**Twin delta robot packaging cell**

**Who needs it, and why**
- Food and consumer-goods packers who still load cases by hand.
- Pouches arrive in random places and at random angles. The cell finds them, picks them on the move and lays them in open cases.

**Performance**
- 100 picks a minute from the two robots together, up to 3 kg a lift.
- Pouches up to 200 x 150 x 50 mm, at least 100 mm apart.
- Cases 160 to 210 mm wide and up to 200 mm high.
- Grippers change at a flange to ISO 9409-1-31.5-4-M5.

**Site**
- The product and case lines run side by side on 250 mm belts, 540 mm between centres. Belt tops are 955 and 835 mm above the floor.
- Installed size, doors shut: at most 6.2 m long, 2.6 m deep and 3.5 m high.
- Everything enters by a door 2.5 m wide and 2.8 m high. No section weighs over 1.2 t.
- The floor may be 10 mm out of level.
- Dry hall, up to 40 °C. Supply: 400 V three-phase, 32 A; air at 6 bar.

**Safety**
- Guarding to ISO 13857 and EN 415-10; stop functions to PL d.
- Operators can clear jams from front and rear.

**Business**
- 15 cells a year.
- Build cost up to €130,000 a cell; tooling up to €40,000 for the whole product.
- The maker is a machine builder with fabrication, machining, finishing and electrical shops. Regular suppliers cover castings, forgings, mouldings, extrusions, composites, gears, printed parts and electronics.

# The design

**What the rate asks**

Each robot makes 50 picks a minute, or one in 1.2 s. The lines are 540 apart, so with lift and lowering a gripper travels about 1.4 m a cycle. Pouches 200 long with 100 between them need 100 / 60 x 0.3 = 0.5 m/s of belt. I set 0.6.

A pouch at the far edge of the product belt lies 260 + 125 = 385 from the robot's middle. Arms of 320 and rods of 875 give a zone 1,100 across, with the pad between 900 and 1,150 above the floor. At that edge, √(550² - 385²) = 393 remains each way along the belt, which together is 1.3 s of belt travel.

**Two bays, not one frame**

Two bays welded into one frame would weigh about 1.5 t bare, against the 1.2 t allowed. So each robot gets its own bay, 1,430 by 1,660, and four straps join the two. A bare frame is about 0.76 t: 21.4 m of tube at 24.5 kg/m, and some 240 kg of plates, braces and bearers.

The welded frame ends at 2,530. The header panels reach 2,750, which leaves only 50 for a trolley, and the hoods 3,092, so these are screwed on after the frame has passed the 2.8 m door.

The frame is 140 x 6 square tube in S235, sawn and MIG-welded. A 100 x 5 tube would be lighter, but it has only 2.7 of the 9.2 million mm⁴, so the posts would sway over three times as far. Threads that must line up across a weldment are tapped after welding, and the panels float 4 each way in slots.

**Keeping arms out of the openings**

Light curtains across the belts would be broken by every pouch and would need muting. I use distance instead. The robot controllers' safe zones end 1,195 from the middle of the row. The camera enclosure's end wall and the mouths of two clear outfeed tunnels stand at 2,045, which is 850 further.

The price is some reach. With the gripper's guide 80 to each side, the outer pick limit is 1,195 - 725 - 80 = 390 from the robot's middle. That costs almost nothing at the belt's far edge, but cuts into the zone's 550 nearer the middle.

The enclosure's walls end 105 above the floor, and 107 at its end, or 115 and 117 where that is 10 out of level. Ending at 165, they would leave a gap 45 higher than the 120 that the 850 covers. The gap must be far enough from the grippers too, so the safe zones also end 480 to the front and rear of the row's middle, where the belt's far edge asks for 385 + 80 = 465, and 880 above the floor. The gap comes nearest at the bay's corner, 1,440 along the row and 830 across it: √(245² + 350² + 765²) = 876.

Four glazed doors, two in front and two behind, have guard locks and escape releases.

**Driving the arms**

A frameless motor of 2.4 N m drives each arm through a 31:1 planetary reducer: 2.4 x 31 x 0.94 = 70 N m lasting, and 195 at peak. I estimate 45 N m for weight and payload at the worst place in the zone. Some 12 kg moved 0.7 m in 0.5 s needs 12 x 11.2 = 134 N. In mid-zone two thirds of it falls on one arm, whose rods lean 30 degrees: 134 x 2/3 / sin 30° = 179 N, or up to 179 x 0.32 = 57 N m more. The reducer is rated at 250 N m, and its own bearings carry the arm.

Bases, gear housings, upper arms and platforms are sand-cast in A356, then machined. At 30 or 90 of each a year, a pattern suits the tooling limit and a pressure die doesn't. The money for moulds goes to the motor covers and the ball joints' boots.

The rods are carbon tube, 12 x 8. A tube weighs 64 g; in steel it would weigh 320 g, and there are six on each robot. Hardened balls of 18 run in acetal liners, which wrap past the equator so that a rod can't jump off.

**Turning the pouch**

A motor on the platform would add 1.85 kg where acceleration is highest. A motor on the base would need a shaft that telescopes by about 400: from 657 with the platform high in the middle to √(550² + 907²) = 1,061 at the edge. I hang it between the two rods of the first arm, 70 from the elbow balls. The rods keep their length, so the ball spline slides only about 35.

A joint then leads into a 30 degree bevel pair in the platform. It bends up to 44 degrees. A single universal joint would let the speed swing between about 0.7 and 1.4 of the gearmotor's, so I buy a centred double joint.

The drive gives 1.27 x 5 x 0.9 = 5.7 N m. Turning a 3 kg pouch by 180 degrees in 0.4 s takes 0.0156 kg m² x 79 rad/s² = 1.2 N m.

**Holding the pouch**

The foam ring has a 56 bore. At 75 kPa of vacuum it holds 0.00246 m² x 75,000 = 185 N, against 29 N of weight. The spare is for leaks at creases and for acceleration. Air passes through the hollow flange shaft between two lip seals, so no hose twists with the gripper.

**Belts and cases**

Each conveyor has aluminium profile rails, folded beds and a 0.37 kW gearmotor giving 21 N m. The product belt, full of 3 kg pouches, weighs about 60 kg: 60 x 9.81 x 0.3 x 0.04 = 7 N m. Filled cases are heavier, so the case belt's drive is still to be tested under full load. At that friction its 21 N m move 178 kg, belt included; the buyer must say what full cases weigh, and more than that asks for a larger gearmotor.

Two jack screws outside the guards tension and track each belt as it runs. The case guides slide on rods and are clamped. Their gap goes from 140, where the rod still fills its post, to 241, where the guide plate's screw heads meet the post. With 6 of play, cases from 134 to 235 fit.

**Cabinet and cables**

In line with the row, the 970 wide cabinet would bring the length to 6.56 m. In front of a bay it would block a door. It stands in front of the camera enclosure.

Its devices lose about 590 W. Closed, the walls pass roughly 29 W/K, so the inside would be 20 K above the hall, and the robot controllers allow 45 °C. A filter fan moves 400 m³/h and itself adds 60 W: 650 / (29 + 126) = 4.2 K.

The 3.5 m of height allowed leaves room to run robot cables overhead, in a wire basket and along the roof. Conveyor cables leave through the cabinet's floor and rise inside the enclosure. On the robot, the wrist cables and the vacuum hose cross the elbow on its axis, where their length doesn't change.

**Assembly and service**

1. Weld, tap and coat the frames, then strap them together.
2. Build each robot on the bench, carry it in by a door opening, hoist it by three eyes and bolt it from above.
3. Pass the conveyors through both bays and slide the enclosure over them.
4. Add stands, gearmotors, tunnels and roof parts, then the panels and doors. Place the cabinet, run the cables, and zero each arm with a pin through its hub lug.

**Check against the brief**

- 100 picks a minute with 3 kg: to be tested. The sums give 45 + 57 = 102 of the 195 N m at peak, but leave out the inertia of arms and rotors, and the lasting load may come close to the rated 70. The torque over a whole cycle and the motors' heat at 40 °C have to be worked out first.
- Pouches: met. The product opening is 93 high above the belt, for pouches of 50, and their diagonal of 250 is no more than the belt's width.
- Cases: met, 134 to 235 wide; the opening is 235 high, and a 50 pouch clears the rim of a 200 high case by 1,150 - 50 - 1,035 = 65.
- Tool flange: met, with four M5 on a 31.5 circle, a 20 pilot and a 5 pin.
- Line heights and spacing: met, at 955, 835 and 540.
- Size: met, at 5.59 x 2.35 x 3.10 m of 6.2 x 2.6 x 3.5, with the belt take-up fully out.
- Door: met; the tallest section is the cabinet with its bracket, at 2,572 of 2,800, and a bay is 1,430 wide, of 2,500.
- Section weight: met; the heaviest section is a bare frame, at about 0.76 t of 1.2.
- Floor: met but for the cabinet; the conveyors' stand slots give 15 each way, and bays and enclosure have levelling feet. The cabinet's plinth has no adjusters, so it needs slotted steel shims, 10 high in all for each of its four anchors, which aren't in the model yet.
- 40 °C hall: 44.2 °C inside by calculation, to be tested. Clogged filter mats use up the last 0.8 K once the flow falls to about 320 m³/h, so both are changed every month; the test has to show that they last that long.
- Supply: met, with a 32 A main breaker, which passes √3 x 400 x 32 = 22 kVA for a load of about 8 kW, and a 6 bar service unit.
- Guarding: the distances suffice on the product line, whose openings are 93 high, and under the enclosure's walls, where the gap is 117 at most and 876 from the grippers, as long as no gripper overruns its safe zone. The overrun has to be worked out, and the zones' trip limits drawn in by it. Missed by up to 11 under the two lower panels of the bay beside the enclosure, which end 121 above the floor, or 131 at worst: behind them an arm can pass over the bottom rail and round the side sill into the enclosure. A strip between the posts, reaching 20 below each panel, brings that gap to 111 at most, and the way round is long enough: 139 + 261 + 140 + 357 = 897 up and along the row, and √(897² + 350²) = 963 in all. Missed on the case line: its openings are 235 high, beyond the 120 that the 850 distance covers in ISO 13857, so both need a light curtain, muted for cases, that stops the robots; whether they stop within the 850 has to be worked out. The model that follows has neither these strips and curtains nor the lids and the door that access needs, and all of them hold up its release.
- PL d: two-channel circuits throughout; each stop function's level is to be worked out to ISO 13849-1, then validated.
- Access: met in the bays, by doors front and rear. Missed in the enclosure and the tunnels, which open only with tools: the tunnels need hinged lids and the enclosure a rear door, each with a guard lock, at some extra cost; how they are framed, hinged and wired has to be worked out. Someone can stand inside the rear door, so it needs an escape release too. The cabinet bars the enclosure's front, so whether a case jammed there can be reached from the bay has to be tried; if it can't, the cabinet must move up the line, clear of the enclosure, to make room for a front door like the rear one.
- Cost and tooling: not costed, so not shown; both have to be added up against the €130,000 and €40,000. Sand casting, laser-cut sheet, stock profile and bought drives serve them.

Two points remain in the wrist drive. Its carrier passes the rods with only about 3 mm to spare. That stays open until the rods' bending and the joints' play are worked out; if they use it up, the carrier's two walls beside the rods must be milled thinner at their lower end. Its gimbal also shifts the flange's zero by up to about 7 degrees, which the controller works out from the three arms' angles and takes off.

design.py (build123d, millimetres) builds the pieces and their assembly, and ends with product, the parts list, where each made piece names the folder of its shop programs. Its other words: bodies: what moves as one, the first standing still; joins: how the copies of a body hold; joints: a tree, each at 0 in the pose drawn; stops: copies that meet at the end of a range; loops: pins that close a linkage; couples: gears, screws, belts and cables; cables: drawn only; order: each copy with the way it comes from, and how far; show: about six seconds of the product at work; bends: pressed aside as the other moves; yearly: how many are made in a year; spec: the ratings, loads, sizes and flows of such a product; drives: what moves each axis; tools: tool points with their payload. Part 1 of 7:

FILE: design.py
"""Twin delta robot packaging cell: two bays, two four-axis delta robots, two conveyors, one control cabinet."""
import math
from bisect import bisect
from collections import defaultdict
from contextlib import contextmanager
from itertools import accumulate

from build123d import *


# ---- Bay frame. A bay is the same when turned end for end; sizes count from its middle on the floor.
BAY_PITCH, BAY_W, BAY_D = 1450, 1430, 1660
TUBE, TUBE_WALL, BRACE, BRACE_WALL, BEARER, BEARER_WALL, END_CAP_T = 140, 6, 100, 5, 80, 5, 3
FRAME_LOW, SILL_TOP, FRAME_TOP = 120, 620, 2250
BEAM_LOW, POST_X, POST_Y = FRAME_TOP - TUBE, (BAY_W - TUBE) / 2, (BAY_D - TUBE) / 2
BRACE_LOW, BRACE_SLOPE = 1525, 42
BEARER_Y, ROBOT_PLATE, ROBOT_PLATE_HOLE = 520, (920, 1120, 20), 764
PLATE_TOP = FRAME_TOP + BEARER + ROBOT_PLATE[2]
FOOT_D, FOOT_TOP, FOOT_PLATE_T, FOOT_Y, INNER_FOOT_Y = 84, 215, 12, 900, 560
STRAP, STRAP_Y = (220, 70, 8), 620  # the straps that join the bays, on tapped pads
FRAME_EARTH_AT, LUG_T, TOOTHED_WASHER = (370, -430), 2, (6.4, 11, 0.7)  # on a bare spot of the robot plate
POST_CABLE_Z, GROMMET_HOLE = 2000, 25  # where the leads of the devices leave a post
SIDE_SCREWS_Z = {"panel": (180, 540), "low pane": (680, 920), "pane": (1020, 1360, 1700, 2050), "enclosure": (360, 1360, 2050)}
DECK_LAP, DECK_BEARER = 25, (60, 3)  # the deck lies on the sills

# ---- Guards
SHEET_T, PANE_T, PANE_WASHER, PANE_HOLE = 2, 6, (6.4, 17, 3), 9  # the holes leave the plastic room to grow
SIDE_PANE_T, PANE_SEAM, PANE_TOP, PANE_ROOM, BEAM_SCREWS_Y, BEAM_SCREWS_Z = 10, 970, 2150, 8, (-510, -170, 170, 510), 2130  # the two panes of the open end
MULLION, MULLION_Y, MULLION_TOP, MULLION_SCREWS_Z = 30, 208, 1005, {"low pane": (680, 900), "pane": (990,)}  # a bar on each side of each belt's opening
SAFE_X, SAFE_REACH = 1195, 850  # the controllers' safe zones end here, an arm's length (ISO 13857) inside the enclosure's end wall and the tunnels' mouths
TUNNEL_T, TUNNEL_GAP, TUNNEL_TAB, TUNNEL_SCREWS_X = 5, 2, (50, 15), (-1924, -1725, -1484)  # a clear tunnel over each belt at the outfeed; its tabs: wide, and below their screws
STOP_LEAD_AT, STOP_LEAD_HOLE = (516, 700), 16  # where the lead of the outfeed's stop box passes the low pane
EDGE_BREAK = 0.3  # brushed onto the cut edges that a hand meets, where a piece is too large to be tumbled
SHEET_FLOAT = 4  # each way, in the slots of the sheets that span a weldment
CLINCH_NUTS = {5: (6.4, 8.7, 2), 6: (8.7, 11, 4)}  # self-clinching nuts: hole, body, height
HEADER_TOP, HEADER_RETURN, HEADER_SCREW_INSET, HEADER_SCREWS_Z, STUB_H = 2750, 50, 82, (2325, 2470), 280
SIGNS = {"Logo plate": (0, 2604, 506, 170), "Seller plate": (-398, 2340, 400, 112), "Number plate": (379, 2340, 316, 112)}  # x, z, screws across and up
SIGN_MARGIN, LAMP_AT, TRAY_NOTCH = 12, (594, 2400), (-545, 2565)
IO_BOX, IO_BOX_AT, HEADER_EARTH_AT = (270, 190, 80), (545, 2637), (-195, 2722)
SAFETY_BOX, SAFETY_BOX_AT = (150, 60, 40), (-480, 2680)
SKIRT_SCREW_X, SKIRT_SCREWS_Z = 670, (200, 570)
DOOR_W, DOOR_H, DOOR_MID, DOOR_BAR, DOOR_SLOT, PANE_GRIP, DOOR_OPEN = 1134, 1478, 1365, 40, 6.2, 9, 110
GUSSET, GUSSET_T, GUSSET_SCREWS = 105, 3, (55, 85)
HINGE_X, HINGE_REACH, HINGE_H, HINGE_T, HINGE_SPAN, HINGES_Z = -571, 24, 48, 6, 28, (775, 1365, 1955)
STILE_X = (DOOR_W - DOOR_BAR) / 2
HANDLE_Z, HANDLE_SPAN, TABS_Z, ACTUATOR_Z, TAB_SPAN = 1303, 120, (950, 1720), 1438, 22
CATCH_AT, CATCH_T, MAGNET_L = (620, 1960), 6, 22
INTERLOCK_AT, INTERLOCK_SPAN = (625, 1527), 110
ESCAPE_AT, ESCAPE_ROD, ESCAPE_PUSH = (625, 1497), 10, 8  # a knob inside the post frees the guard lock
STOP_BOX, STOP_BOX_SPAN, STOP_BOX_AT, STOP_BOXES_X = (68, 68, 53), 54, (650, 1200), (-1600, 2450)
STOP_BOX_THREAD = (5, 12)  # in the side rail: size and depth
BEACON_AT, DUMP_VALVE_AT, PENDANT_AT, DEVICE_SPAN = (625, 1770), (635, 1675), (665, 1010), 50
DUMP_PORTS, ELBOW_REACH, HOSE_HOLES_Z, HOSE_HOLE = (44, 26), (11, 24), 1615, 16  # the valve's ports: apart, and off the post
CRADLE, CRADLE_CHEEKS, CRADLE_LIP = (192, 62), (-40, 60), 14  # of the pendant: across and deep; its cheeks, from and to

# ---- Roof
HOOD_W, HOOD_Y, HOOD_TOP, HOOD_BACK, HOOD_T, HOOD_FOOT, HOOD_SCREW_X, HOOD_POST = 560, 385, 3092, 825, 3, 60, 245, (262, 790, 25)
HOOD_MESH, HOOD_MESH_AT = (500, 220, 60), (-28, 2978)
HOOD_CORNER, HOOD_CORNER_AT, HOOD_CORNER_SPAN = (52, 105, 62), (252, 3052), 34  # the angle beside the mesh, to which its cables are tied: legs and height; its screws
STAND_W, STAND_Y, STAND_TOP, STAND_LEDGE, STAND_SCREW_X, EJECTOR_Z = 490, -400, 2740, 200, 200, 2560
EJECTOR_PORTS = (-30, 0, 30)  # air in, air on to the next (plugged on the last), vacuum
WIRE_D, WIRE_PITCH, MESH_TAB_SPAN = 4, 50, 300

# ---- Conveyors
LANE_W, RAIL_W, RAIL_H, ROLLER_D, BELT_W, BELT_T = 320, 30, 80, 80, 250, 2  # the belt runs 2 above the rails
LANES = {"Product": (260, 913, -2180, 3100), "Case": (-280, 793, -2230, 2100)}  # y, z, drive roller's x, tail roller's x
TRESTLES_X, TRESTLE_T, TRESTLE_WEB, TRESTLE_FLANGE, TRESTLE_FOOT = (-1370, -80, 1370), 5, -40, 55, 40  # on the sills; from there to the back of the web, and to the ends of flanges and foot
TRESTLE_SCREWS, TRESTLE_FOOT_SPAN, TRESTLE_FLOAT, TRESTLE_RIM = (-10, 40), 240, (10, 2, 4), 35  # its slots give so much each way along the belt, across it and up
IDLER, IDLER_AXLE, SAG_ROOM = (30, 256), 12, 14  # an idler in each trestle carries the return strand, which then sags 4 at most
STANDS_X, STAND_SCREW_SPAN, STAND_FLOAT = {"Product": 2800, "Case": -2000}, 50, 15  # slots in a stand's heads take up the floor's level
RAIL_SHORT, BED_T, BED_H, BED_LONGEST, BED_SCREW_INSET = 80, 3, 55, 2480, 360
END_PLATE_T, END_PLATE_L, END_SCREWS, ROLLER_BEARING, DRIVE_STUB = 16, 165, (100, 150), (20, 47, 14), 95  # 6204
DRUM_L, CROWN, TAIL_BORE, AXLE_D, AXLE_FLOAT = BELT_W + 6, (0.4, 50), 40, 25, 0.3  # the crown keeps the belt in track; the tail roller turns on a standing axle
TAKE_UP, JACK_SCREW = (-50, 25), (10, 100, 6.4)  # the tail roller goes 50 further out, and 25 in, where the belt's stretch takes 17 to 21; the screw: size, length, head
CHEEK_NOSE, CHEEK_SCREWS = -75, ((-30, -26), (-30, 26), (58, 0))
NIP_END, NIP_SLOT, NIP_SCREWS = RAIL_SHORT, 49, ((62, -32), (62, 32))  # it butts on the rail, and so takes the belt's pull
WAVE_WASHER = (39.2, 46.6, 0.6, 2.2)  # behind each roller's front bearing, it takes up the scatter of the frame's width: bore, outside, sheet, height
PHOTO_EYE_X = 1250
BRACKET_W, BRACKET_T, GEARMOTOR_SCREWS = 40, 5, ((45, -28), (45, 28))
CASE_GUIDE_Z, GUIDE_ROD, GUIDE_ROD_Z, GUIDE_POST, GUIDE_POST_Z = 903, (16, 80), 985, 25, (773, 1010)
GUIDES = {"Case guide": ((-1452, 1800), (-1300, 0, 1700), 206), "Outfeed guide": ((-2400, -1480), (-1880, -1530), 210)}
FLARE_END, FLARE_ANGLE, FLARE_T, FLARE_SCREWS_X = 2000, 15, 3, (1745, 1775)
LEG, LEG_WALL, LEG_TOP, LEG_PLATE, CROSS_Z, TIE_BAR_Z, TIE_SCREW_Z = 60, 3, 690, (104, 6), (130, 640), 112, 200
HEAD_TOP_W, CLEAT, CLEAT_SCREWS = 78, (95, 48, 3), (80, 28)  # the cleat holds the tie bar to the leg; its screws: from the leg's middle, and apart
LEG_Y = LANE_W / 2 + LEG_PLATE[1] + LEG / 2
COLUMN, COLUMN_STEP, LEG_COVER, LEG_COVER_Z, LEG_COVER_SCREWS = ((50, 6), (40, 4)), 500, (56, 96, 3), 552, (32, 72)  # a stand is welded, and set by its slots

# ---- Camera enclosure at the infeed
SHROUD_X, SHROUD_LOW, SHROUD_FLANGE, SHROUD_SEAMS = (BAY_PITCH / 2 + BAY_W / 2, 2045), 105, 95, (1000, 1226)  # the gap under its walls stays within 120 on a floor 10 out of level
SHROUD_OPENINGS = {"Product": (857, 1048, 8), "Case": (737, 1070, 26)}  # from, to, room at the sides; the second is behind the cabinet
SHROUD_TUBE, SHROUD_RAIL_L, SHROUD_RAILS_Z, SHROUD_STUDS_Y = (50, 3), BAY_D - 2 * SHEET_T, (270, 690, 1850), (-500, 0, 460)  # the end wall's frame, with a fourth rail behind the upper seam
RAIL_SCREWS_Y, SEAM_SCREW_SPANS, SHROUD_TOP_SCREW = (-POST_Y, -270, 270, POST_Y), (120, 24), 2190
CAMERA_X, LIGHT_X, SHROUD_FOOT_X, CAMERA_BEAM = 1740, 1880, 2005, (60, 3)  # the camera hangs on a tube from wall to wall

# ---- Control cabinet. Sizes count from the middle of its front on the floor.
CABINET_AT, CABINET_W, CABINET_D, CABINET_TOP, PLINTH_H, LID_SHEET = (1955, -1340), 970, 455, 2200, 100, 3
CABINET_RETURNS, CABINET_RAIL_H = (40, 85), 75
CABINET_DOOR_X, CABINET_DOOR_Z, CABINET_DOOR_D, CABINET_HINGES_Z = (-470, 417), (153, 2142), 20, (450, 1150, 1850)
SCREEN_AT, SCREEN, BEZEL = (-19, 1537), (300, 210), 15
NAME_PLATE_AT, BUTTONS_Z, PILOTS_Z, BUTTON_PITCH, BUTTONS_X = (-34, 1805), 1314, 1169, 93, -24
LATCH_AT, LATCH_REACH, DISCONNECT_AT, DISCONNECT_SPAN = (330, 1150), 90, (455, 1640), 180
ISOLATOR_Y, ISOLATOR_TOP, ISOLATOR_PITCH, ISOLATORS = 190, 1576, 122, 6
AIR_Y, AIR_Z, AIR_PIPE_TOP, AIR_STAND_OFF, AIR_CLIP_Z = 75, 865, 2150, 30, 2050
AIR_PIPE_L = AIR_PIPE_TOP - AIR_Z - 37
EYE_X, TRAY_BRACKET_X, TRAY_BRACKET_Y, TRAY_BRACKET_TOP, TRAY_BRACKET_REACH = 443, (-372, 478), 385, 2572, 400
TRAY_SLOTS_Z, TRAY_SLOT, TRAY_BRACKET_T = (2478, 2526), (720, 14), 5
BASKET, BASKET_AT = (1040, 200, 110), (-35, 665)
PANEL_HOLE, KEY_NOTCH, LATCH_FLATS = 22.5, (3.2, 24.1), 20.1  # to IEC 60947-5-1, with the notch for a rotary switch; the latch has the usual hole with two flats
GLAND_X, GLAND_Y, GLAND_PITCH, GLANDS, FLOOR_GLANDS = -340, 420, 50, 11, ((-300, -40), (-240, -15), (-180, 10), (-120, 35), (-60, 60), (0, 85))  # behind the tray bracket
GLAND, THIN_LEADS = 25, 3  # M25 grips 9 to 17; the last three in roof and floor are M20, for leads of 6 to 8
FAN, FAN_HOLE, FAN_Y, FANS_Z = 323, 292, 260, (330, 1950)  # fan and outlet in the far side
FILTER_DEPTH, FAN_DRUM, LOUVRE_PITCH = 24, (260, 120), 14  # behind the side's face; the fan's drum: across, deep
ANCHOR_AT = (430, 40)  # four M12 floor anchors hold the plinth; loose, the cabinet would tip backward at 9 degrees
# Inside the cabinet
EARTH_Z, SHELL_EARTH_Y, DOOR_EARTH_X, EYE_PLATE, TONGUE = 1000, 110, -390, (79, 160, 8), (30, 6)
DOOR_FRAME, DOOR_SEAL = (30, 15, 1.5), (8, 6, 3)  # the seal: wide, high, and in from the frame's edge; the latch squeezes it by a third
LATCH_CRANK, LATCH_ROD, LATCH_ROD_GUIDE, LATCH_RAMP, KEEPER, SHOULDER = 32, (20, 939), 888, (3, 14), (28, 20), (8, 6.5)  # rods to top and bottom; the ramps: rise and angle
BACKPLATE, BACKPLATE_MID, BACKPLATE_Y, BACKPLATE_SCREWS, BACKPLATE_ROWS = (780, 1900, 3), 1150, 427, (740, 1830), 4
DIN_RAILS_Z, DUCTS_Z, RAIL_L, CONTROLLERS_Z, CONTROLLER = (1900, 1640, 1400), (2020, 1770, 1520, 1300), 700, (430, 950), (470, 360, 320)
CONTROLLER_X, INVERTER_X, INVERTERS_Z, INVERTER = -60, 290, (480, 900), (80, 170, 150)  # 150 or more stays free above each drive, for plugs and air
RAIL_DEVICES = {"Main breaker": (0, -280, (90, 130, 90)), "Breaker row": (0, -80, (216, 85, 70)), "Safety contactor": (0, 110, (90, 90, 95)), "Power supply": (0, 260, (85, 125, 125)),
                "Logic controller": (1, -190, (280, 100, 105)), "Safety relay": (1, 40, (112, 100, 115)), "Network switch": (1, 200, (60, 130, 110)), "Pendant switch": (1, 295, (45, 100, 115)),
                "Encoder splitter": (1, 133, (45, 100, 115)), "Terminal row": (2, 0, (560, 60, 48))}  # rail, x, size

# ---- Robot: links. Heights count from the level of the axes J1 to J3.
AXES_Z = 2030  # above the floor
ROBOT_TURN = -3  # of the first arm from the row
ARM_ANGLES = (0, 120, 240)
AXES_R, ARM_L, ROD_L, PLATFORM_R, ROD_SPAN = 200, 320, 875, 80, 150
ARM_DOWN, ARM_RANGE = 5, (-40, 100)  # as drawn, and the limits, below level: they span a zone 1100 across and 250 deep, and 500 deep in its middle
# No arm takes that whole range alone: the controller keeps the platform inside the zone, where the balls tilt within their limit and the guards are clear.
ROD_TILT = math.degrees(math.asin((AXES_R + ARM_L * math.cos(math.radians(ARM_DOWN)) - PLATFORM_R) / ROD_L))
PLATFORM_Z = -ARM_L * math.sin(math.radians(ARM_DOWN)) - ROD_L * math.cos(math.radians(ROD_TILT))

# ---- Robot base and lid, hidden by the header
BASE_LOW, BASE_H, BASE_FLOOR, BASE_RIM_H = 165, 135, 15, 40
BASE_FOOT_R, BASE_RIM_R, BASE_MOUTH_R = 335, 378, 350
LUG_R, LUG_W, LUG_BOLT_R, LUG_BOLT_SPAN = 432, 120, 407, 70
LUG_DOWEL_AT, EYE_NOTCH = (398, 58), (30, 438)  # the robot is hoisted by three eyes, which rise through notches in its plate: width, reach
LID_T, LID_R, LID_SCREW_R, LID_SCREWS = 5, 375, 364, 9
LID_RING, LID_GROOVE = (708, 3), (4, 2.3)  # bore and cord; width and depth, for 23% of squeeze
LID_SOCKETS, SOCKET_THREADS = ((-60, 120), (20, 120)), (40, 25)  # motor power, signals
LID_GLANDS = ((100, 120),)  # the vacuum hose
FLOOR_WAYS, SMALL_GLAND = ((100, -76), (100, -44), (100, -12)), 20  # for the wrist's power cable, its encoder cable and the hose
BATTERY_AT, BATTERY_SCREW_SPAN = (0, -150), 100
BUFFER_R, BUFFER_H = 314, 15
BOARD_W, BOARD_H, BOARD_SCREW_INSET, BOARD_LIFT = 100, 70, 5, 12
BOARD_PLUGS = {"supply": (-26, 26), "battery": (6, 26), "encoders": (26, 26), 1: (-24, -26), 2: (0, -26), 3: (24, -26)}  # the numbered ones feed the brakes

# ---- Arm drives. Z runs along the axis from the arm's middle toward the motor, X outward, Y down.
CASE_FRONT, CASE_WALL, CASE_BACK = 44, 20, 150
CASE_HALF, CASE_BOTTOM, CASE_RIM, CASE_ROOF = 100, 132, 14, 27
CASE_CORNERS = (55, 98)  # lower corners, inboard and outboard
CASE_BOLTS = [(x, z) for x in (-72, 72) for z in (68, 126)]  # into the base
CASE_DOWELS = [(x, 97) for x in (-72, 72)]
STOP_R, STOP_ANGLE, STOP_BUSH = 84, 250, (12, 30, 36)  # the lug on the hub meets this rubber bush 2 degrees past the lower limit
CASE_CABLE_Z, CASE_CABLE_D = 108, 36
COVER_END, COVER_WALL, COVER_FLANGE, COVER_TAPER, COVER_EDGE = 345, 3, 4, 6, 22
COVER_ROOT_R = COVER_WALL / 2  # on both sides of the wall where it meets the flange; a larger round at the mouth would narrow the gasket's seat
GASKET_T, COVER_GAP, COVER_PAD_D = 1.5, 1, 8  # pads under the screws stop the cover with the closed-cell EPDM foam squeezed by a third
COVER_SCREWS = [(-93, -110), (93, -110), (-93, 60), (93, 20), (-20, 125)]
# Reducer, motor, brake and encoder
RATIO = 31
REDUCER_PILOT, REDUCER_FLANGE, REDUCER_FLANGE_T, REDUCER_PCD, REDUCER_SCREWS = 110, 150, 8, 138, 6
OUTPUT_D, OUTPUT_PILOT, OUTPUT_PCD, OUTPUT_SCREWS, OUTPUT_DOWEL_ANGLE = 80, 40, 63, 6, 30
MOTOR_Z, MOTOR_L, MOTOR_D, MOTOR_FLANGE, MOTOR_FLANGE_T, MOTOR_PCD, MOTOR_PILOT = 145, 78, 104, 126, 10, 114, 80
STATOR_D, STATOR_BORE, STATOR_L, STATOR_Z, ROTOR_BORE, AIR_GAP, WINDING_H = 85, 63, 23, 26, 51, 0.6, 5.5
MOTOR_BEARING = (17, 40, 12)  # 6203
MOTOR_BEARING_Z, MOTOR_LEAD_Z = (4, 70), 65
MOTOR_WASHER = (33.6, 39.6, 0.6, 2.2)  # the rear bearing floats, and this wave washer loads the pair with 130 N: bore, outside, sheet, height
WINDING_LINER = (81, STATOR_D, 10)  # an insulating ring round each winding head; the front one is the stator's stop
SHIELD_T, SHIELD_PCD = 12, 95
SHAFT_END_D, SHAFT_NOSE, ENCODER_SHAFT_D, KEY_W, KEY_L, KEY_Z = 14, 31, 10, 5, 16, (-18, 99)
BRAKE_D, BRAKE_L, BRAKE_PCD, ENCODER_D, ENCODER_L = 87, 36.3, 72, 56, 26
BRAKE_Z = MOTOR_L + SHIELD_T

# ---- Upper arm
HUB_D, HUB_HALF, HUB_POCKET, HUB_FLOOR, CAP_T, CAP_PCD = 120, 35, 86, 22, 3, 103
ARM_ROWS = [(20, 55, 55, 31), (70, 50, 47, 30), (120, 43, 36, 28), (170, 37, 26, 25), (220, 33, 18, 23), (270, 28, 15, 22), (320, 17, 16, 21)]  # x, above, below, half width
ARM_WALL, ELBOW_D, ELBOW_END_D, NOSE_D, NOSE_L, NOSE_BORE = 5, 42, 26, 30, 25, 18
HUB_BLEND, ELBOW_BLEND, PLATFORM_BLEND = 4, 3, 2
HUB_LUG_ANGLE, HUB_LUG_W, HUB_LUG_H, ZERO_PIN = 128, 28, 33, 6  # a pin through the lug into the gear housing holds the arm level while its encoder is zeroed

# ---- Ball joints and rods. Z runs from the ball's centre along the stud, X along the rod.
BALL_D, BALL_PLAY, NECK_D, COLLAR_D, COLLAR_Z, STUD_SEAT, STUD_THREAD, STUD_L = 18, 0.06, 7, 16, 19, 28, 10, 18
BOOT_LIP = 0.2  # the boot's lip wipes the ball, and is moulded so much inside it
STUD_FLATS, STUD_FLATS_L = 13, 8
HEAD_D, HEAD_FACE, HEAD_BACK, BOOT_SEAT_D, BOOT_SEAT_Z, HEAD_FLAT_L = 38, 4, -13, 29, 7, 24
LINER_D, LINER_TOP, LINER_BACK, LIP_D, JOINT_LID_D = 24, 5.5, -10.5, 22, 25
LINER_GRIP = 0.05  # the liner's interference in its housing
LINER_SEAT_D = BALL_D + BALL_PLAY + LINER_GRIP  # as turned: pressing the liner in closes the seat by its interference, and leaves the ball its play
NECK_R, SHANK_R, BOOT_WALL, BOOT_GRIP = 1.2, 3, 1.2, 1.5  # the boot is stretched onto its seat by 5%
SHANK_D, SHANK_L, SHANK_BOSS_D, SHANK_BOSS_L = 18, 88, 21, 12
ROD_D, ROD_BORE, TIP_THREAD, TIP_START, TIP_END, TIP_SPIGOT = 12, 8, 12, 73, 110, 25
TUBE_FROM = TIP_END + 0.5  # both ends are bonded on in a jig that holds the balls ROD_L apart, so the tube is short of the tips' shoulders
TIE_X, TIE_W, TIE_T, TIE_GAP, TIE_PIN_D, TIE_PIN_L, TIE_SPACER_SPAN = 60, 16, 2, 20.2, 5, 30, 96
TIE_BUSH, PIVOT_BUSH, BUSH_FLANGE_T = (5, 7, 5, 11), (8, 10, 5.5, 15), 1  # bore, outside, length, flange
BOSS_HALF = ROD_SPAN / 2 - STUD_SEAT

# ---- Platform and wrist. Heights count from the balls
PLATFORM_TOP, PLATFORM_BOTTOM, PLATFORM_WEB, PLATFORM_LUG_D = 9, -73, 12, 24
PLATFORM_CONE = [(37, PLATFORM_BOTTOM), (41, -50), (52, -8), (53, 0), (52, PLATFORM_TOP)]
APEX_Z, BEVEL_ANGLE, BEVEL_MODULE, BEVEL_TEETH, BEVEL_TOE, BEVEL_BACK, BEVEL_BORE = -83, 30, 1.5, 18, 40, 64, 12  # at 30 degrees the double joint bends 44 at most
FLANGE_BEARING, TOP_BEARING = (15, 28, 7), (12, 32, 10)  # 6902, 6201
PINION_NEEDLES, PINION_BEARING, NEEDLE_TRACK = (12, 24, 13), (12, 28, 8), 16  # NA4901, 6001: at 17 N m they take 2.6 and 1.1 kN, of 10.9 and 2.4 that they bear at rest
NEEDLE_GRIP = 0.03  # P7, so that the aluminium still grips the ring when it is warm
UNION_BORE, UNION_Z, PORT_ANGLE, PORT_FLAT = 18, -57, 60, 37
UNION_SEAL, UNION_SEALS_Z, UNION_SHAFT_D = (15, 24, 5), (-65.5, -53), 14.96  # two lip seals run on the hardened shaft
SEAT_RING, BEARING_CAP, CAP_SCREW_PCD, CAP_DRAW = (27, 31.9, 2), (52, 3, 13), 42, 0.2  # they clamp the upper bearing, which alone locates the shaft; the lower one floats
GEAR_SHIM, TOOTH_THINNING = 0.5, 0.03  # the shim under the cartridge is peeled until the pair has 0.06 of backlash
GEAR_ROOM_D, GEAR_ROOM_Z, GEAR_KEY_W, GEAR_KEY_L, GEAR_KEY_AT = 30.6, -44.5, 3, 18, 52
CARTRIDGE_D, CARTRIDGE_FLOOR, CARTRIDGE_SEAT, CARTRIDGE_END, CARTRIDGE_BOSS = 32, 37, 100, 108, 48
CARTRIDGE_FLANGE, CARTRIDGE_SCREW_SPAN, CARTRIDGE_JACKS, RETAINER = (56, 38), 45, ((-9, 19), (9, -19)), (26, 2)  # two M4 threads jack the cartridge out; the retainer: bore, thickness
SEAT_RUN_OUT = 34  # the seat of the cartridge's flange is open so wide through the rim of its boss
PINION_SPACER = (BEVEL_BORE + 0.2, NEEDLE_TRACK - 0.5, CARTRIDGE_END - PINION_BEARING[2] - BEVEL_BACK - PINION_NEEDLES[2])
POCKET_D, POCKET_R, POCKET_DEPTH = 20, 32, 36
FLANGE_Z, FLANGE_D, FLANGE_T, FLANGE_PCD, FLANGE_PILOT, FLANGE_PIN = -88, 40, 12, 31.5, 20, 5  # ISO 9409-1-31.5-4-M5
YOKE_D, YOKE_L, YOKE_BORE, YOKE_PIN, YOKE_PIN_AT, SPLINE_D = 28, 30, 12, (5, 24), 23, 14
CROSS_AT, CROSS_SPAN = CARTRIDGE_END + YOKE_L, 36  # the double joint's lower cross, from the gears' apex, and on to its upper cross
FORK_W, FORK_GAP, FORK_BORE, YOKE_BRIDGE, CENTRE_RING = 9, 20, 6.03, (7, 11), (31, 36, 14)  # a yoke's bridge: from, to; the centre's ring: bore, outside, length
CENTRING_BALL, CENTRING_NECK, CENTRING_SOCKET = 10, (6, 4), (13, 21.5)  # the neck at its root and at the ball; the socket: outside, mouth
CENTRING_AT = CROSS_SPAN / 2 / math.cos(math.radians(20))  # the ball, from the lower cross: it halves a bend of 40 degrees exactly
GIMBAL_X, GIMBAL_FLATS, GIMBAL_BOSS, GIMBAL_SOCKET = 70, 24, (28, 56, 84), (22, 85, 130)  # on the elbow joints' housings: diameter, from, to
ROD_SLEEVE_D, ROD_SLEEVE_END = 16, 520  # it stiffens the two rods that the drive bends
PIVOT_D, PIVOT_L, SWIVEL_W, SWIVEL_L, SWIVEL_PIN_IN = PIVOT_BUSH[0], 40, 16, 62.85, 13
LINK_W, LINK_T, LINK_GAP, LINK_SPACER_D, LINK_SPACER_SPAN = 20, 8, GIMBAL_FLATS + 2 * BUSH_FLANGE_T + 0.15, 16, 212  # the cross link takes the wrist motor's torque
WRIST_SQUARE, WRIST_TOP, WRIST_FACE, WRIST_PCD, WRIST_PILOT, WRIST_PLUGS = 60, 60, 230, 52, 40, ((-13, 24, 51), (13, 24, 51))  # power, encoder
CARRIER_W, CARRIER_WALL, EAR_W, EAR_BLEND, CARRIER_VENT, CARRIER_SCREW_SPAN = 75, 5, 20, 16, (40, 78, 216), 16
WRIST_FLOOR, WRIST_NOSE_D, WRIST_NOSE_BORE, WRIST_NOSE_END, WRIST_BEARING = 12, 42, 34, 290, (25, 37, 7)  # 6805
TUBE_D, TUBE_START, TUBE_END, SPLINE_NUT, SPLINE_TOP, TUBE_KEY_L, TUBE_KEY_Z = 33, 238.5, 383, (27, 65), 288, 20, 250

# ---- Gripper, downward from the flange
ADAPTER_D, ADAPTER_LIP_D, ADAPTER_L, ADAPTER_THREAD, ADAPTER_PORT_Z, ADAPTER_STUD = 44, 58, 39, 16, 25, 21
FLANGE_RECESS, PILOT_RING, PILOT_H = 4, (10, 1.5), 2.85  # the ring seals the vacuum between pilot and flange, squeezed by 23%
GUIDE_W, GUIDE_H, GUIDE_B, GUIDE_T = 160, 80, 30, 3  # the legs end 16 above the face of the pad, so that it seats first
GUIDE_PIN, GUIDE_PIN_R, GUIDE_PIN_ANGLE, BELL_FLATS, BELL_SCREW_Z = 4, 18, 30, (50, 14), -9
BELL_TOP_D, BELL_D, BELL_L, BELL_FLOOR, PAD_T, PAD_BORE = 54, 90, 68, 18, 25, 56
PAD_Z = FLANGE_Z - ADAPTER_L - GUIDE_T - BELL_L - PAD_T

# ---- Standard fasteners: diameter: (head diameter or across flats, head height, key)
CAP_HEADS = {3: (5.5, 3, 2.5), 4: (7, 4, 3), 5: (8.5, 5, 4), 6: (10, 6, 5), 8: (13, 8, 6), 10: (16, 10, 8), 12: (18, 12, 10), 16: (24, 16, 14)}
BUTTON_HEADS = {4: (7.6, 2.2, 2.5), 5: (9.5, 2.75, 3), 6: (10.5, 3.3, 4), 8: (14, 4.4, 5)}
NUTS = {4: (7, 3.2), 5: (8, 4.7), 6: (10, 5.2), 8: (13, 6.8), 10: (16, 8.4), 12: (18, 10.8), 16: (24, 14.8)}
WASHERS = {8: (8.4, 16, 1.6), 10: (10.5, 20, 2), "thick": (8.4, 21, 4)}  # bore, outside, thickness
PITCH = {3: 0.5, 4: 0.7, 5: 0.8, 6: 1, 8: 1.25, 10: 1.5, 12: 1.75, 16: 2}
CLEAR = {3: 3.4, 4: 4.5, 5: 5.5, 6: 6.6, 8: 9, 10: 11, 12: 13.5, 16: 17.5}
G18, G14 = 9.728, 13.157  # G1/8 and G1/4 to ISO 228
SEAT_GRIP, SEAT_PLAY = 0.01, 0.02  # by which the seat of a bearing's outer ring is under size (N7), or over size where the ring slides (G7)
PIN_GRIP = 0.02  # by which a hole is reamed under size for a dowel that serves as an axle
LOCATORS = {6: (0.02, HUB_HALF - HUB_FLOOR, 8, 0.03), 8: (0.025, 12, 8, 0.03), 10: (0.03, 17, 13, 0.2)}  # locating pins: the shank's interference and length, the head's length, and the play of a diamond head

UP, DOWN, LEFT, RIGHT, FRONT, REAR = (0, 0, 1), (0, 0, -1), (-1, 0, 0), (1, 0, 0), (0, -1, 0), (0, 1, 0)
ON_BASE = (Align.CENTER, Align.CENTER, Align.MIN)


# ---- Features that many pieces share. Each works inside the open BuildPart.
def polar(radius, angle):
    return radius * math.cos(math.radians(angle)), radius * math.sin(math.radians(angle))


def ring_of(diameter, count, start=0):
    return [polar(diameter / 2, start + k * 360 / count) for k in range(count)]


def grid(width, height, centre=(0, 0)):
    return [(centre[0] + i * width / 2, centre[1] + j * height / 2) for i in (-1, 1) for j in (-1, 1)]


def facing(point, way):
    """A place whose z points the given way."""
    return Location(Plane(point, z_dir=way))


def outline(corners):
    """A face through corners (x, y) or (x, y, radius)."""
    face = Face(Wire.make_polygon([(*c[:2], 0) for c in corners]))
    for x, y, radius in (c for c in corners if len(c) > 2):
        face = face.fillet_2d(radius, [v for v in face.vertices() if math.hypot(v.X - x, v.Y - y) < 1e-6])
    return face if face.normal_at().Z > 0 else -face


def turned(corners, mode=Mode.ADD, at=Location()):
    """Revolves the half section through corners (radius, z) about Z."""
    add(at * Solid.revolve(Plane.XZ * outline(corners), 360, Axis.Z), mode=mode)


def stepped(*steps):
    """The half section of round steps (diameter, from, to)."""
    return [(0, steps[0][1]), *((d / 2, z) for d, low, high in steps for z in (low, high)), (0, steps[-1][2])]


def block(xs, ys, zs, mode=Mode.ADD, radius=0, about=Axis.Z):
    box = Solid.make_box(xs[1] - xs[0], ys[1] - ys[0], zs[1] - zs[0], Plane((xs[0], ys[0], zs[0])))
    add(box.fillet(radius, box.edges().filter_by(about)) if radius else box, mode=mode)


def pegs(diameter, length, points, way=UP, mode=Mode.ADD):
    add([Solid.make_cylinder(diameter / 2, length, Plane(point, z_dir=way)) for point in points], mode=mode)


def holes(diameter, depth, points, way=DOWN):
    pegs(diameter, depth, points, way, Mode.SUBTRACT)


def tapped(size, depth, points, way=DOWN):
    """Blind threads, with the tap drill going three pitches deeper."""
    holes(size, depth, points, way)
    holes(round(size - PITCH[size], 1), depth + 3 * PITCH[size], points, way)


def reamed(size, depth, points, way=DOWN):
    """Blind dowel holes, with the drill going a little deeper than the reamer."""
    drill = round(size - 0.2, 1) / 2
    for point in points:
        turned([(0, 0), (size / 2, 0), (size / 2, depth), (drill, depth), (drill, depth + 0.5), (0, depth + 0.5 + 0.6 * drill)], Mode.SUBTRACT, facing(point, way))


def level(points, z):
    return [(x, y, z) for x, y in points]


def prism(corners, low, high, plane=Plane.XY, mode=Mode.ADD):
    add(Solid.extrude(plane.offset(low) * outline(corners), plane.z_dir * (high - low)), mode=mode)


def hexagon(flats):
    return ring_of(flats / math.cos(math.pi / 6), 6)


def rims(piece, diameter):
    return piece.edges().filter_by(GeomType.CIRCLE).filter_by(lambda edge: abs(2 * edge.radius - diameter) < 1e-3)


def lead_in(piece, *ends, size=0.5):
    """Chamfers the round edges (diameter, z) about Z."""
    chamfer([edge for diameter, z in ends for edge in rims(piece, diameter) if (edge.arc_center - Vector(0, 0, z)).length < 1e-3], size)


def keyway(width, length, at, floor):
    """A round-ended keyway along Z, open toward +Y."""
    add(Solid.extrude(Plane((0, floor, at), x_dir=UP, z_dir=REAR) * slot(length, width), Vector(0, width, 0)), mode=Mode.SUBTRACT)


def slot(length, width):
    with BuildSketch(mode=Mode.PRIVATE) as sketch:
        SlotOverall(length, width)
    return sketch.face()


def slots(width, travel, depth, points, way=DOWN, along=RIGHT):
    """Holes drawn out by travel to either side."""
    add([Solid.extrude(Plane(point, x_dir=along, z_dir=way) * slot(width + 2 * travel, width), Vector(way) * depth) for point in points], mode=Mode.SUBTRACT)


def folded(corners, thickness):
    """The section of a sheet whose one face runs through corners, with the metal on its left. The inside radius is one thickness."""
    ways = [(Vector(b) - Vector(a)).normalized() for a, b in zip(corners, corners[1:])]
    near, far = [], []
    for corner, before, after in zip(corners, ways[:1] + ways, ways + ways[-1:]):
        across = Vector(0, 0, 1).cross(before + after) * (thickness / (1 + before.dot(after)))
        turn = before.cross(after).Z
        radii = ((), ()) if abs(turn) < 1e-6 else ((2 * thickness,), (thickness,)) if turn > 0 else ((thickness,), (2 * thickness,))
        near.append((*corner, *radii[0]))
        far.append((corner[0] + across.X, corner[1] + across.Y, *radii[1]))
    return near + far[::-1]


def break_edges(sheet, thickness, size):
    """Breaks the cut edges round a sheet and round its large openings. A size of 0 leaves them as the laser cuts them."""
    cuts = sheet.faces().filter_by(lambda face: any(abs(edge.length - thickness) < 1e-3 for edge in face.edges()))
    borders = [wire for face in sheet.faces() - cuts for wire in face.wires() if wire.length > 100]
    if size:
        chamfer([edge for wire in borders for edge in wire.edges() if edge in cuts.edges()], size)


def break_ends(bar, axis, size=EDGE_BREAK):
    """Deburrs both sawn ends, inside and out."""
    if size:
        chamfer([edge for end in (0, -1) for edge in bar.faces().sort_by(axis)[end].edges()], size)


# ---- Standard parts
def make_cap_screw(size, length):
    head, height, key = CAP_HEADS[size]
    with BuildPart() as screw:
        turned(stepped((size, -length, 0), (head, 0, height)))
        prism(hexagon(key), height / 2, height, mode=Mode.SUBTRACT)
    return screw.part


def make_button_screw(size, length):
    head, height, key = BUTTON_HEADS[size]
    with BuildPart() as screw:
        turned([(0, -length), (size / 2, -length), (size / 2, 0), (head / 2, 0), (head / 2, height / 4), (0.65 * key, height), (0, height)])
        prism(hexagon(key), height / 3, height, mode=Mode.SUBTRACT)
    return screw.part


def make_hexagon_bolt(size, length, height):
    with BuildPart() as bolt:
        turned(stepped((size, -length, 0)))
        prism(hexagon(NUTS[size][0]), 0, height)
    return bolt.part


def make_flanged_bush(bore, outside, length, flange):
    """The back of its flange lies at z = 0."""
    with BuildPart() as bush:
        turned(stepped((flange, -BUSH_FLANGE_T, 0), (outside, 0, length - BUSH_FLANGE_T)))
        holes(bore + 0.03, length, [(0, 0, -BUSH_FLANGE_T)], UP)
    return bush.part


def make_lip_seal(bore, outside, width):
    lip, back = bore / 2 - 0.2, outside / 2 - 1.2
    with BuildPart() as seal:  # the lip is drawn as it stands free
        turned([(bore / 2 + 0.6, 0), (outside / 2, 0), (outside / 2, width), (back, width), (back, 1.2), (lip + 1.8, 1.2), (lip + 1.8, width - 0.5), (lip + 0.6, width - 0.5), (lip, width - 1.5)])
    return seal.part


def make_set_screw(size, length):
    with BuildPart() as screw:
        turned(stepped((size, -length, 0)))
        prism(hexagon(size / 2), -2, 0, mode=Mode.SUBTRACT)
    return screw.part


def make_nut(size, height=None):
    flats, usual = NUTS[size]
    with BuildPart() as nut:
        prism(hexagon(flats), 0, height or usual)
        holes(size, usual, [(0, 0, 0)], UP)
    return nut.part


def make_pin(diameter, length):
    with BuildPart() as pin:
        Cylinder(diameter / 2, length, align=ON_BASE)
        chamfer(pin.edges().filter_by(GeomType.CIRCLE), diameter / 10)
    return pin.part


def make_locating_pin(size, diamond=False):
    """A diamond head is relieved along X, so that it forgives the distance to the other locator."""
    grip, shank, head, play = LOCATORS[size]
    across, land = size - (play if diamond else 0.02), 0.14 * size
    with BuildPart() as pin:
        turned(stepped((size + grip, 0, shank), (across, shank, shank + head)))
        lead_in(pin, (size + grip, 0), (across, shank + head), size=size / 10)
        for side in (-1, 1) if diamond else ():
            prism([(side * x, y) for x, y in ((land, -size / 2), (size, -size / 2), (size, size / 2), (land, size / 2), (0.4 * size, 0))], shank, shank + head, mode=Mode.SUBTRACT)
    return pin.part


def make_key(width, length):
    with BuildPart() as key:
        extrude(slot(length, width), width)
    return key.part


def make_sleeve(bore, outside, length):
    with BuildPart() as sleeve:
        turned([(bore / 2, 0), (outside / 2, 0), (outside / 2, length), (bore / 2, length)])
    return sleeve.part


def raceway(bore, outside, width, play=0):
    """The half section of the inner ring's track, in which the balls hold a bearing together."""
    land, track = (bore + 0.32 * (outside - bore)) / 2 + play, 0.2 * width - play
    return [(land, width / 2 - track), (land - 0.06 * (outside - bore), width / 2 - track), (land - 0.06 * (outside - bore), width / 2 + track), (land, width / 2 + track)]


def make_inner_ring(bore, outside, width):
    track = raceway(bore, outside, width)
    with BuildPart() as ring:
        turned([(bore / 2, 0), (track[0][0], 0), *track, (track[0][0], width), (bore / 2, width)])
    return ring.part


def make_outer_ring(bore, outside, width):
    balls, rim = raceway(bore, outside, width, 0.05), outside / 2 - 0.14 * (outside - bore)
    with BuildPart() as ring:  # with its balls and seals
        turned([(balls[0][0], 0.3), (rim, 0.3), (rim, 0), (outside / 2, 0), (outside / 2, width), (rim, width), (rim, width - 0.3), (balls[0][0], width - 0.3), *balls[::-1]])
    return ring.part


def make_o_ring(bore, cord):
    with BuildPart() as ring:
        Torus((bore + cord) / 2, cord / 2)
    return ring.part


def make_wave_washer(bore, outside, sheet, height):
    wave = (height - sheet) / 2
    edges = [Edge.make_spline([(*polar(diameter / 2, angle), wave + wave * math.cos(math.radians(3 * angle))) for angle in range(0, 360, 10)], periodic=True) for diameter in (bore, outside)]
    with BuildPart() as washer:
        extrude(Face.make_surface_from_curves(*edges), sheet, dir=UP)
    return washer.part


def make_shoulder_screw():
    with BuildPart() as screw:
        turned(stepped((6, -9, 0), (SHOULDER[0], 0, SHOULDER[1]), (13, SHOULDER[1], SHOULDER[1] + 3.1)))
        block((-0.8, 0.8), (-7, 7), (SHOULDER[1] + 1.5, SHOULDER[1] + 4), Mode.SUBTRACT)
    return screw.part


def make_plug(bore, head):
    grip = bore / 2 + 0.45
    with BuildPart() as plug:
        turned([(0, 0), (grip - 2.5, 0), (grip - 2.5, -6), (grip - 1, -6), (grip, -5), (grip, 0), (head / 2, 0), (head / 2, 2, 1), (0, 2)])
    return plug.part


def make_push_in_fitting():
    with BuildPart() as fitting:
        turned(stepped((G18, -6, 0), (13, 0, 17), (11, 17, 19), (14, 19, 21)))
        prism(hexagon(14), 0, 5)
        holes(5, 27, [(0, 0, 21)])
        holes(8, 16, [(0, 0, 21)])
    return fitting.part


def make_push_in_elbow():
    """It swivels on its thread; the tube leaves toward -Y."""
    out, down = ELBOW_REACH
    with BuildPart() as elbow:
        turned(stepped((G14, -8, 0), (14, 0, out + 7.5)))
        prism(hexagon(17), 0, 3.5)
        pegs(13, down, [(0, 0, out)], FRONT)
        holes(6, out + 11, [(0, 0, -8)], UP)
        holes(8, down - 2, [(0, -down, out)], REAR)
    return elbow.part


# ---- Robot base
BASE_ROOM = [(0, BASE_FLOOR), (BASE_FOOT_R - 8, BASE_FLOOR, 12), (BASE_MOUTH_R - 2, BASE_H - BASE_RIM_H - 20, 30), (BASE_MOUTH_R, BASE_H), (0, BASE_H)]


def base_outside():
    cone = BASE_H - BASE_RIM_H
    with BuildPart(mode=Mode.PRIVATE) as base:
        turned([(0, 0), (BASE_FOOT_R, 0), (BASE_RIM_R - 1, cone, 20), (BASE_RIM_R, BASE_H), (0, BASE_H)])
        for angle in ARM_ANGLES:
            with BuildSketch(Plane.XY.offset(BASE_H).rotated((0, 0, angle + 60))):
                add(outline([(BASE_FOOT_R, -0.8 * LUG_W), (LUG_R, -LUG_W / 2, 15), (LUG_R, LUG_W / 2, 15), (BASE_FOOT_R, 0.8 * LUG_W)]))
            extrude(amount=-BASE_RIM_H + 4, taper=2)
    return base.part

def make_robot_base():
    groove = make_sleeve(sum(LID_RING) - LID_GROOVE[0], sum(LID_RING) + LID_GROOVE[0], LID_GROOVE[1])
    with BuildPart() as base:
        add(base_outside())
        turned(BASE_ROOM, Mode.SUBTRACT)
        holes(CLEAR[10], BASE_FLOOR + 5, level(base_points(CASE_BOLTS), 0), UP)
        holes(CASE_CABLE_D, BASE_FLOOR, level(base_points([(0, CASE_CABLE_Z)]), 0), UP)
        holes(SMALL_GLAND, BASE_FLOOR, level(FLOOR_WAYS, 0), UP)
        holes(6, BASE_FLOOR, level(ring_of(2 * BUFFER_R, 3), 0), UP)
        holes(16, BASE_RIM_H, level(lug_points(), BASE_H))
        tapped(10, 19, level(eye_points(), BASE_H))
        reamed(10, 17, level(lug_dowels(), BASE_H))
        reamed(8, 9, level(base_points(CASE_DOWELS), 0), UP)
        tapped(6, 14, level(ring_of(2 * LID_SCREW_R, LID_SCREWS), BASE_H))
        tapped(3, 8, level(board_points(), BASE_FLOOR))
        add(Pos(0, 0, BASE_H - LID_GROOVE[1]) * groove, mode=Mode.SUBTRACT)
    return base.part


def turned_points(points, angles):
    return [tuple(Vector(point).rotate(Axis.Z, angle))[:2] for angle in angles for point in points]


def base_points(points):
    """Where points (x, z) on top of the three gear housings lie in the base."""
    return turned_points([(AXES_R + x, z) for x, z in points], ARM_ANGLES)


def lug_points():
    return turned_points([(LUG_BOLT_R, side * LUG_BOLT_SPAN / 2) for side in (-1, 1)], [angle + 60 for angle in ARM_ANGLES])


def eye_points():
    return ring_of(2 * LUG_BOLT_R, 3, 60)


def lug_dowels():
    return turned_points([LUG_DOWEL_AT], (60, 300))


def board_points():
    return grid(BOARD_W - 2 * BOARD_SCREW_INSET, BOARD_H - 2 * BOARD_SCREW_INSET)


def make_robot_lid():
    with BuildPart() as lid:
        Cylinder(LID_R, LID_T, align=ON_BASE)
        holes(CLEAR[6], LID_T, level(ring_of(2 * LID_SCREW_R, LID_SCREWS), LID_T))
        for point, thread in zip(LID_SOCKETS, SOCKET_THREADS):
            holes(thread + 0.2, LID_T, level([point], LID_T))
        holes(SMALL_GLAND + 0.2, LID_T, level(LID_GLANDS, LID_T))
        holes(4, LID_T, level(battery_points(), LID_T))
        holes(8, LID_T, level([BATTERY_AT], LID_T))
    return lid.part


def battery_points():
    return [(BATTERY_AT[0] + side * BATTERY_SCREW_SPAN / 2, BATTERY_AT[1]) for side in (-1, 1)]


def make_panel_socket(thread):
    with BuildPart() as socket:
        turned(stepped((thread, -16, 0), (thread + 2, 0, 34)))
        prism(hexagon(thread + 5), 0, 5)
        holes(thread - 7, 12, [(0, 0, 34)])
    return socket.part


def make_cable_gland(thread, length, bore):
    with BuildPart() as gland:
        turned([(0, -length), (thread / 2, -length), (thread / 2, 0), (thread / 2 + 1.5, 0), (thread / 2 + 1.5, thread + 1, thread / 5), (0, thread + 1)])
        prism(hexagon(1.2 * thread), 0, 5)
        holes(bore, length + thread + 1, [(0, 0, -length)], UP)
    return gland.part


def make_gland_nut(thread, flats):
    with BuildPart() as nut:
        prism(hexagon(flats), 0, 5)
        holes(thread, 5, [(0, 0, 5)])
    return nut.part


def make_battery_box():
    with BuildPart() as box:
        block((-40, 40), (-30, 30), (0, 36), radius=6)
        block((-58, 58), (-10, 10), (0, 4), radius=4)
        holes(CLEAR[4], 4, [(side * BATTERY_SCREW_SPAN / 2, 0, 4) for side in (-1, 1)])
    return box.part


def make_brake_board():
    with BuildPart() as board:
        block((-BOARD_W / 2, BOARD_W / 2), (-BOARD_H / 2, BOARD_H / 2), (0, 1.6))
        holes(3.2, 1.6, level(board_points(), 1.6))
    return board.part


def make_standoff():
    with BuildPart() as standoff:
        prism(hexagon(5.5), 0, BOARD_LIFT)
        pegs(3, 6, [(0, 0, 0)], DOWN)
        holes(3, 7, [(0, 0, BOARD_LIFT)])
    return standoff.part


def make_arm_buffer():
    with BuildPart() as buffer:
        turned([(0, -12), (3, -12), (3, 0), (10, 0), (10, BUFFER_H, 2), (0, BUFFER_H)])
    return buffer.part


# ---- Arm drive
def case_outline(inset, top):
    """The outline that gear housing, gasket and motor cover share."""
    half, bottom = CASE_HALF - inset, CASE_BOTTOM - inset
    upper = [(x, top) if top == -BASE_LOW else (x, top, max(26 - inset, 6)) for x in (-half, half)]
    return [*upper, (half, bottom, CASE_CORNERS[1] - inset), (-half, bottom, CASE_CORNERS[0] - inset)]


def tapering(first, second, low, high, mode=Mode.ADD):
    add(Solid.make_loft([(Pos(0, 0, z) * outline(corners)).outer_wire() for corners, z in ((first, low), (second, high))], ruled=True), mode=mode)


ROOM_TOP = CASE_ROOF - BASE_LOW
REDUCER_SEAT = CASE_FRONT + CASE_WALL


def housing_outside():
    with BuildPart(mode=Mode.PRIVATE) as housing:
        tapering(case_outline(2.5, -BASE_LOW), case_outline(0, -BASE_LOW), CASE_FRONT, CASE_BACK)
        fillet(housing.edges().group_by(Axis.Z)[0].sort_by(Axis.Y)[1:], 4)
    return housing.part


def housing_room():
    with BuildPart(mode=Mode.PRIVATE) as room:
        tapering(case_outline(CASE_RIM + 3, ROOM_TOP + 3), case_outline(CASE_RIM, ROOM_TOP), REDUCER_SEAT, CASE_BACK)
        fillet(room.edges().group_by(Axis.Z)[0], 4)
    return room.part


def make_gear_housing():
    with BuildPart() as housing:
        add(housing_outside())
        add(housing_room(), mode=Mode.SUBTRACT)
        holes(REDUCER_PILOT, CASE_WALL, [(0, 0, REDUCER_SEAT)])
        tapped(5, 12, level(ring_of(REDUCER_PCD, REDUCER_SCREWS), REDUCER_SEAT))
        tapped(5, 13, level(COVER_SCREWS, CASE_BACK))
        lead_in(housing, (REDUCER_PILOT, REDUCER_SEAT))
        tapped(10, 19, [(x, -BASE_LOW, z) for x, z in CASE_BOLTS], REAR)
        reamed(8, 12, [(x, -BASE_LOW, z) for x, z in CASE_DOWELS], REAR)
        holes(CASE_CABLE_D, CASE_ROOF + 3, [(0, -BASE_LOW, CASE_CABLE_Z)], REAR)
        holes(STOP_BUSH[0], CASE_WALL, [(*polar(STOP_R, STOP_ANGLE), CASE_FRONT)], UP)
        reamed(ZERO_PIN, 12, [(*polar(STOP_R, HUB_LUG_ANGLE), CASE_FRONT)], UP)
    return housing.part


def make_cover_gasket():
    with BuildPart() as gasket:
        prism(case_outline(0, ROOM_TOP - CASE_RIM), 0, GASKET_T)
        prism(case_outline(CASE_RIM, ROOM_TOP), 0, GASKET_T, mode=Mode.SUBTRACT)
        holes(COVER_PAD_D + 0.4, GASKET_T, level(COVER_SCREWS, GASKET_T))
    return gasket.part


def make_motor_cover():
    length = COVER_END - CASE_BACK - COVER_GAP
    with BuildPart() as cover:
        tapering(case_outline(0, ROOM_TOP - CASE_RIM), case_outline(0.1, ROOM_TOP - CASE_RIM + 0.1), 0, COVER_FLANGE)
        for wall, mode in ((0, Mode.ADD), (COVER_WALL, Mode.SUBTRACT)):
            inset, top = CASE_RIM - 1.5 + wall, ROOM_TOP - 1.5 + wall
            edge = [(COVER_TAPER + COVER_EDGE * (1 - math.cos(a)), length - COVER_EDGE + (COVER_EDGE - wall) * math.sin(a)) for a in (k * math.pi / 8 for k in range(5))]
            sections = [(Pos(0, 0, z) * outline(case_outline(inset + step, top + step))).outer_wire() for step, z in [(0, 0), *edge]]
            add(Solid.make_loft(sections[:2], ruled=True) + Solid.make_loft(sections[1:]), mode=mode)
        fillet([edge for face in cover.faces().filter_by(Plane.XY) for root in face.inner_wires() for edge in root.edges()], COVER_ROOT_R)
        block((-48, 24), (58, 72), (length - 1, length), Mode.SUBTRACT, 5)  # recess in the end
        add([Pos(*point, -COVER_GAP) * Solid.make_cone(COVER_PAD_D / 2 - 0.1, COVER_PAD_D / 2, COVER_GAP) for point in COVER_SCREWS])
        holes(CLEAR[5], COVER_FLANGE + COVER_GAP, level(COVER_SCREWS, COVER_FLANGE))
    return cover.part


def make_reducer_case():
    with BuildPart() as case:
        turned(stepped((REDUCER_PILOT - 0.02, HUB_HALF + 6, REDUCER_SEAT), (REDUCER_FLANGE, REDUCER_SEAT, REDUCER_SEAT + REDUCER_FLANGE_T), (REDUCER_PILOT, REDUCER_SEAT + REDUCER_FLANGE_T, MOTOR_Z - 20), (MOTOR_FLANGE, MOTOR_Z - 20, MOTOR_Z)))
        turned(stepped((OUTPUT_D + 0.1, HUB_HALF, 80.1), (16.1, 80.1, 104.9), (30.1, 104.9, MOTOR_Z - 5.9), (24, MOTOR_Z - 5.9, MOTOR_Z - 4), (MOTOR_PILOT, MOTOR_Z - 4, MOTOR_Z)), Mode.SUBTRACT)
        holes(CLEAR[5], REDUCER_FLANGE_T, level(ring_of(REDUCER_PCD, REDUCER_SCREWS), REDUCER_SEAT), UP)
        holes(5, 14, level(ring_of(MOTOR_PCD, 4, 45), MOTOR_Z))
    return case.part


def make_reducer_output():
    with BuildPart() as output:
        turned(stepped((OUTPUT_D, HUB_HALF, 80)))
        holes(OUTPUT_PILOT, 6, [(0, 0, HUB_HALF)], UP)
        holes(6, 15, level(ring_of(OUTPUT_PCD, OUTPUT_SCREWS), HUB_HALF), UP)
        holes(6, 10, [(*polar(OUTPUT_PCD / 2, OUTPUT_DOWEL_ANGLE), HUB_HALF)], UP)
    return output.part


def make_reducer_input():
    with BuildPart() as hub:
        turned(stepped((16, 80.5, 105), (30, 105, MOTOR_Z - 6)))
        holes(SHAFT_END_D, SHAFT_NOSE + 1, [(0, 0, MOTOR_Z)])
        block((-KEY_W / 2, KEY_W / 2), (0, SHAFT_END_D / 2 + 2.3), (MOTOR_Z - SHAFT_NOSE, MOTOR_Z), Mode.SUBTRACT)
    return hub.part


def make_motor_housing():
    seat, width = MOTOR_BEARING[1] + SEAT_PLAY, MOTOR_BEARING[2]
    wall = MOTOR_BEARING_Z[0] + width
    with BuildPart() as housing:
        turned([(0, -3), (MOTOR_PILOT / 2 - 0.52, -3), (MOTOR_PILOT / 2 - 0.02, -2.5), (MOTOR_PILOT / 2 - 0.02, 0), (MOTOR_FLANGE / 2, 0), (MOTOR_FLANGE / 2, MOTOR_FLANGE_T), (MOTOR_D / 2, MOTOR_FLANGE_T), (MOTOR_D / 2, MOTOR_L), (0, MOTOR_L)])
        turned(stepped((MOTOR_BEARING[1] - 6, -3, MOTOR_BEARING_Z[0]), (seat, MOTOR_BEARING_Z[0], wall), (STATOR_D + 0.05, wall, MOTOR_L)), Mode.SUBTRACT)
        lead_in(housing, (seat, wall), (STATOR_D + 0.05, MOTOR_L))
        holes(CLEAR[5], MOTOR_FLANGE_T, level(ring_of(MOTOR_PCD, 4, 45), MOTOR_FLANGE_T))
        tapped(4, 10, level(ring_of(SHIELD_PCD, 4, 45), MOTOR_L))
        holes(10, 12, [(0, -MOTOR_D / 2, MOTOR_LEAD_Z)], REAR)
    return housing.part


def make_end_shield():
    seat, boss = MOTOR_BEARING[1] + SEAT_PLAY, MOTOR_BEARING_Z[1]
    floor = boss + MOTOR_BEARING[2] + MOTOR_WASHER[3]
    with BuildPart() as shield:
        turned(stepped((MOTOR_BEARING[1] + 12, boss, MOTOR_L - 4), (STATOR_D, MOTOR_L - 4, MOTOR_L), (MOTOR_D, MOTOR_L, BRAKE_Z)))
        turned(stepped((seat, boss, floor), (MOTOR_BEARING[1] - 7, floor, BRAKE_Z)), Mode.SUBTRACT)
        lead_in(shield, (seat, boss), (STATOR_D, MOTOR_L - 4))
        holes(CLEAR[4], SHIELD_T, level(ring_of(SHIELD_PCD, 4, 45), BRAKE_Z))
        holes(4, SHIELD_T + 4, level(ring_of(BRAKE_PCD, 3, 90), BRAKE_Z))
    return shield.part


def make_motor_shaft():
    bore, _, width = MOTOR_BEARING
    front, rear = MOTOR_BEARING_Z
    end = BRAKE_Z + BRAKE_L + ENCODER_L - 6
    with BuildPart() as shaft:
        turned(stepped((SHAFT_END_D - 0.01, -SHAFT_NOSE, front), (bore + 0.01, front, front + width), (23, front + width, STATOR_Z - 5), (ROTOR_BORE + 4, STATOR_Z - 5, STATOR_Z - 2),
                       (ROTOR_BORE - 0.03, STATOR_Z - 2, STATOR_Z + STATOR_L + 2), (23, STATOR_Z + STATOR_L + 2, rear), (bore + 0.01, rear, rear + width), (SHAFT_END_D - 0.01, rear + width, BRAKE_Z + 22), (ENCODER_SHAFT_D - 0.03, BRAKE_Z + 22, end)))
        lead_in(shaft, (SHAFT_END_D - 0.01, -SHAFT_NOSE), (bore + 0.01, front), (ROTOR_BORE - 0.03, STATOR_Z + STATOR_L + 2), (bore + 0.01, rear + width), (SHAFT_END_D - 0.01, BRAKE_Z + 22), (ENCODER_SHAFT_D - 0.03, end))
        for z in KEY_Z:
            keyway(KEY_W, KEY_L, z, SHAFT_END_D / 2 - 3)
    return shaft.part
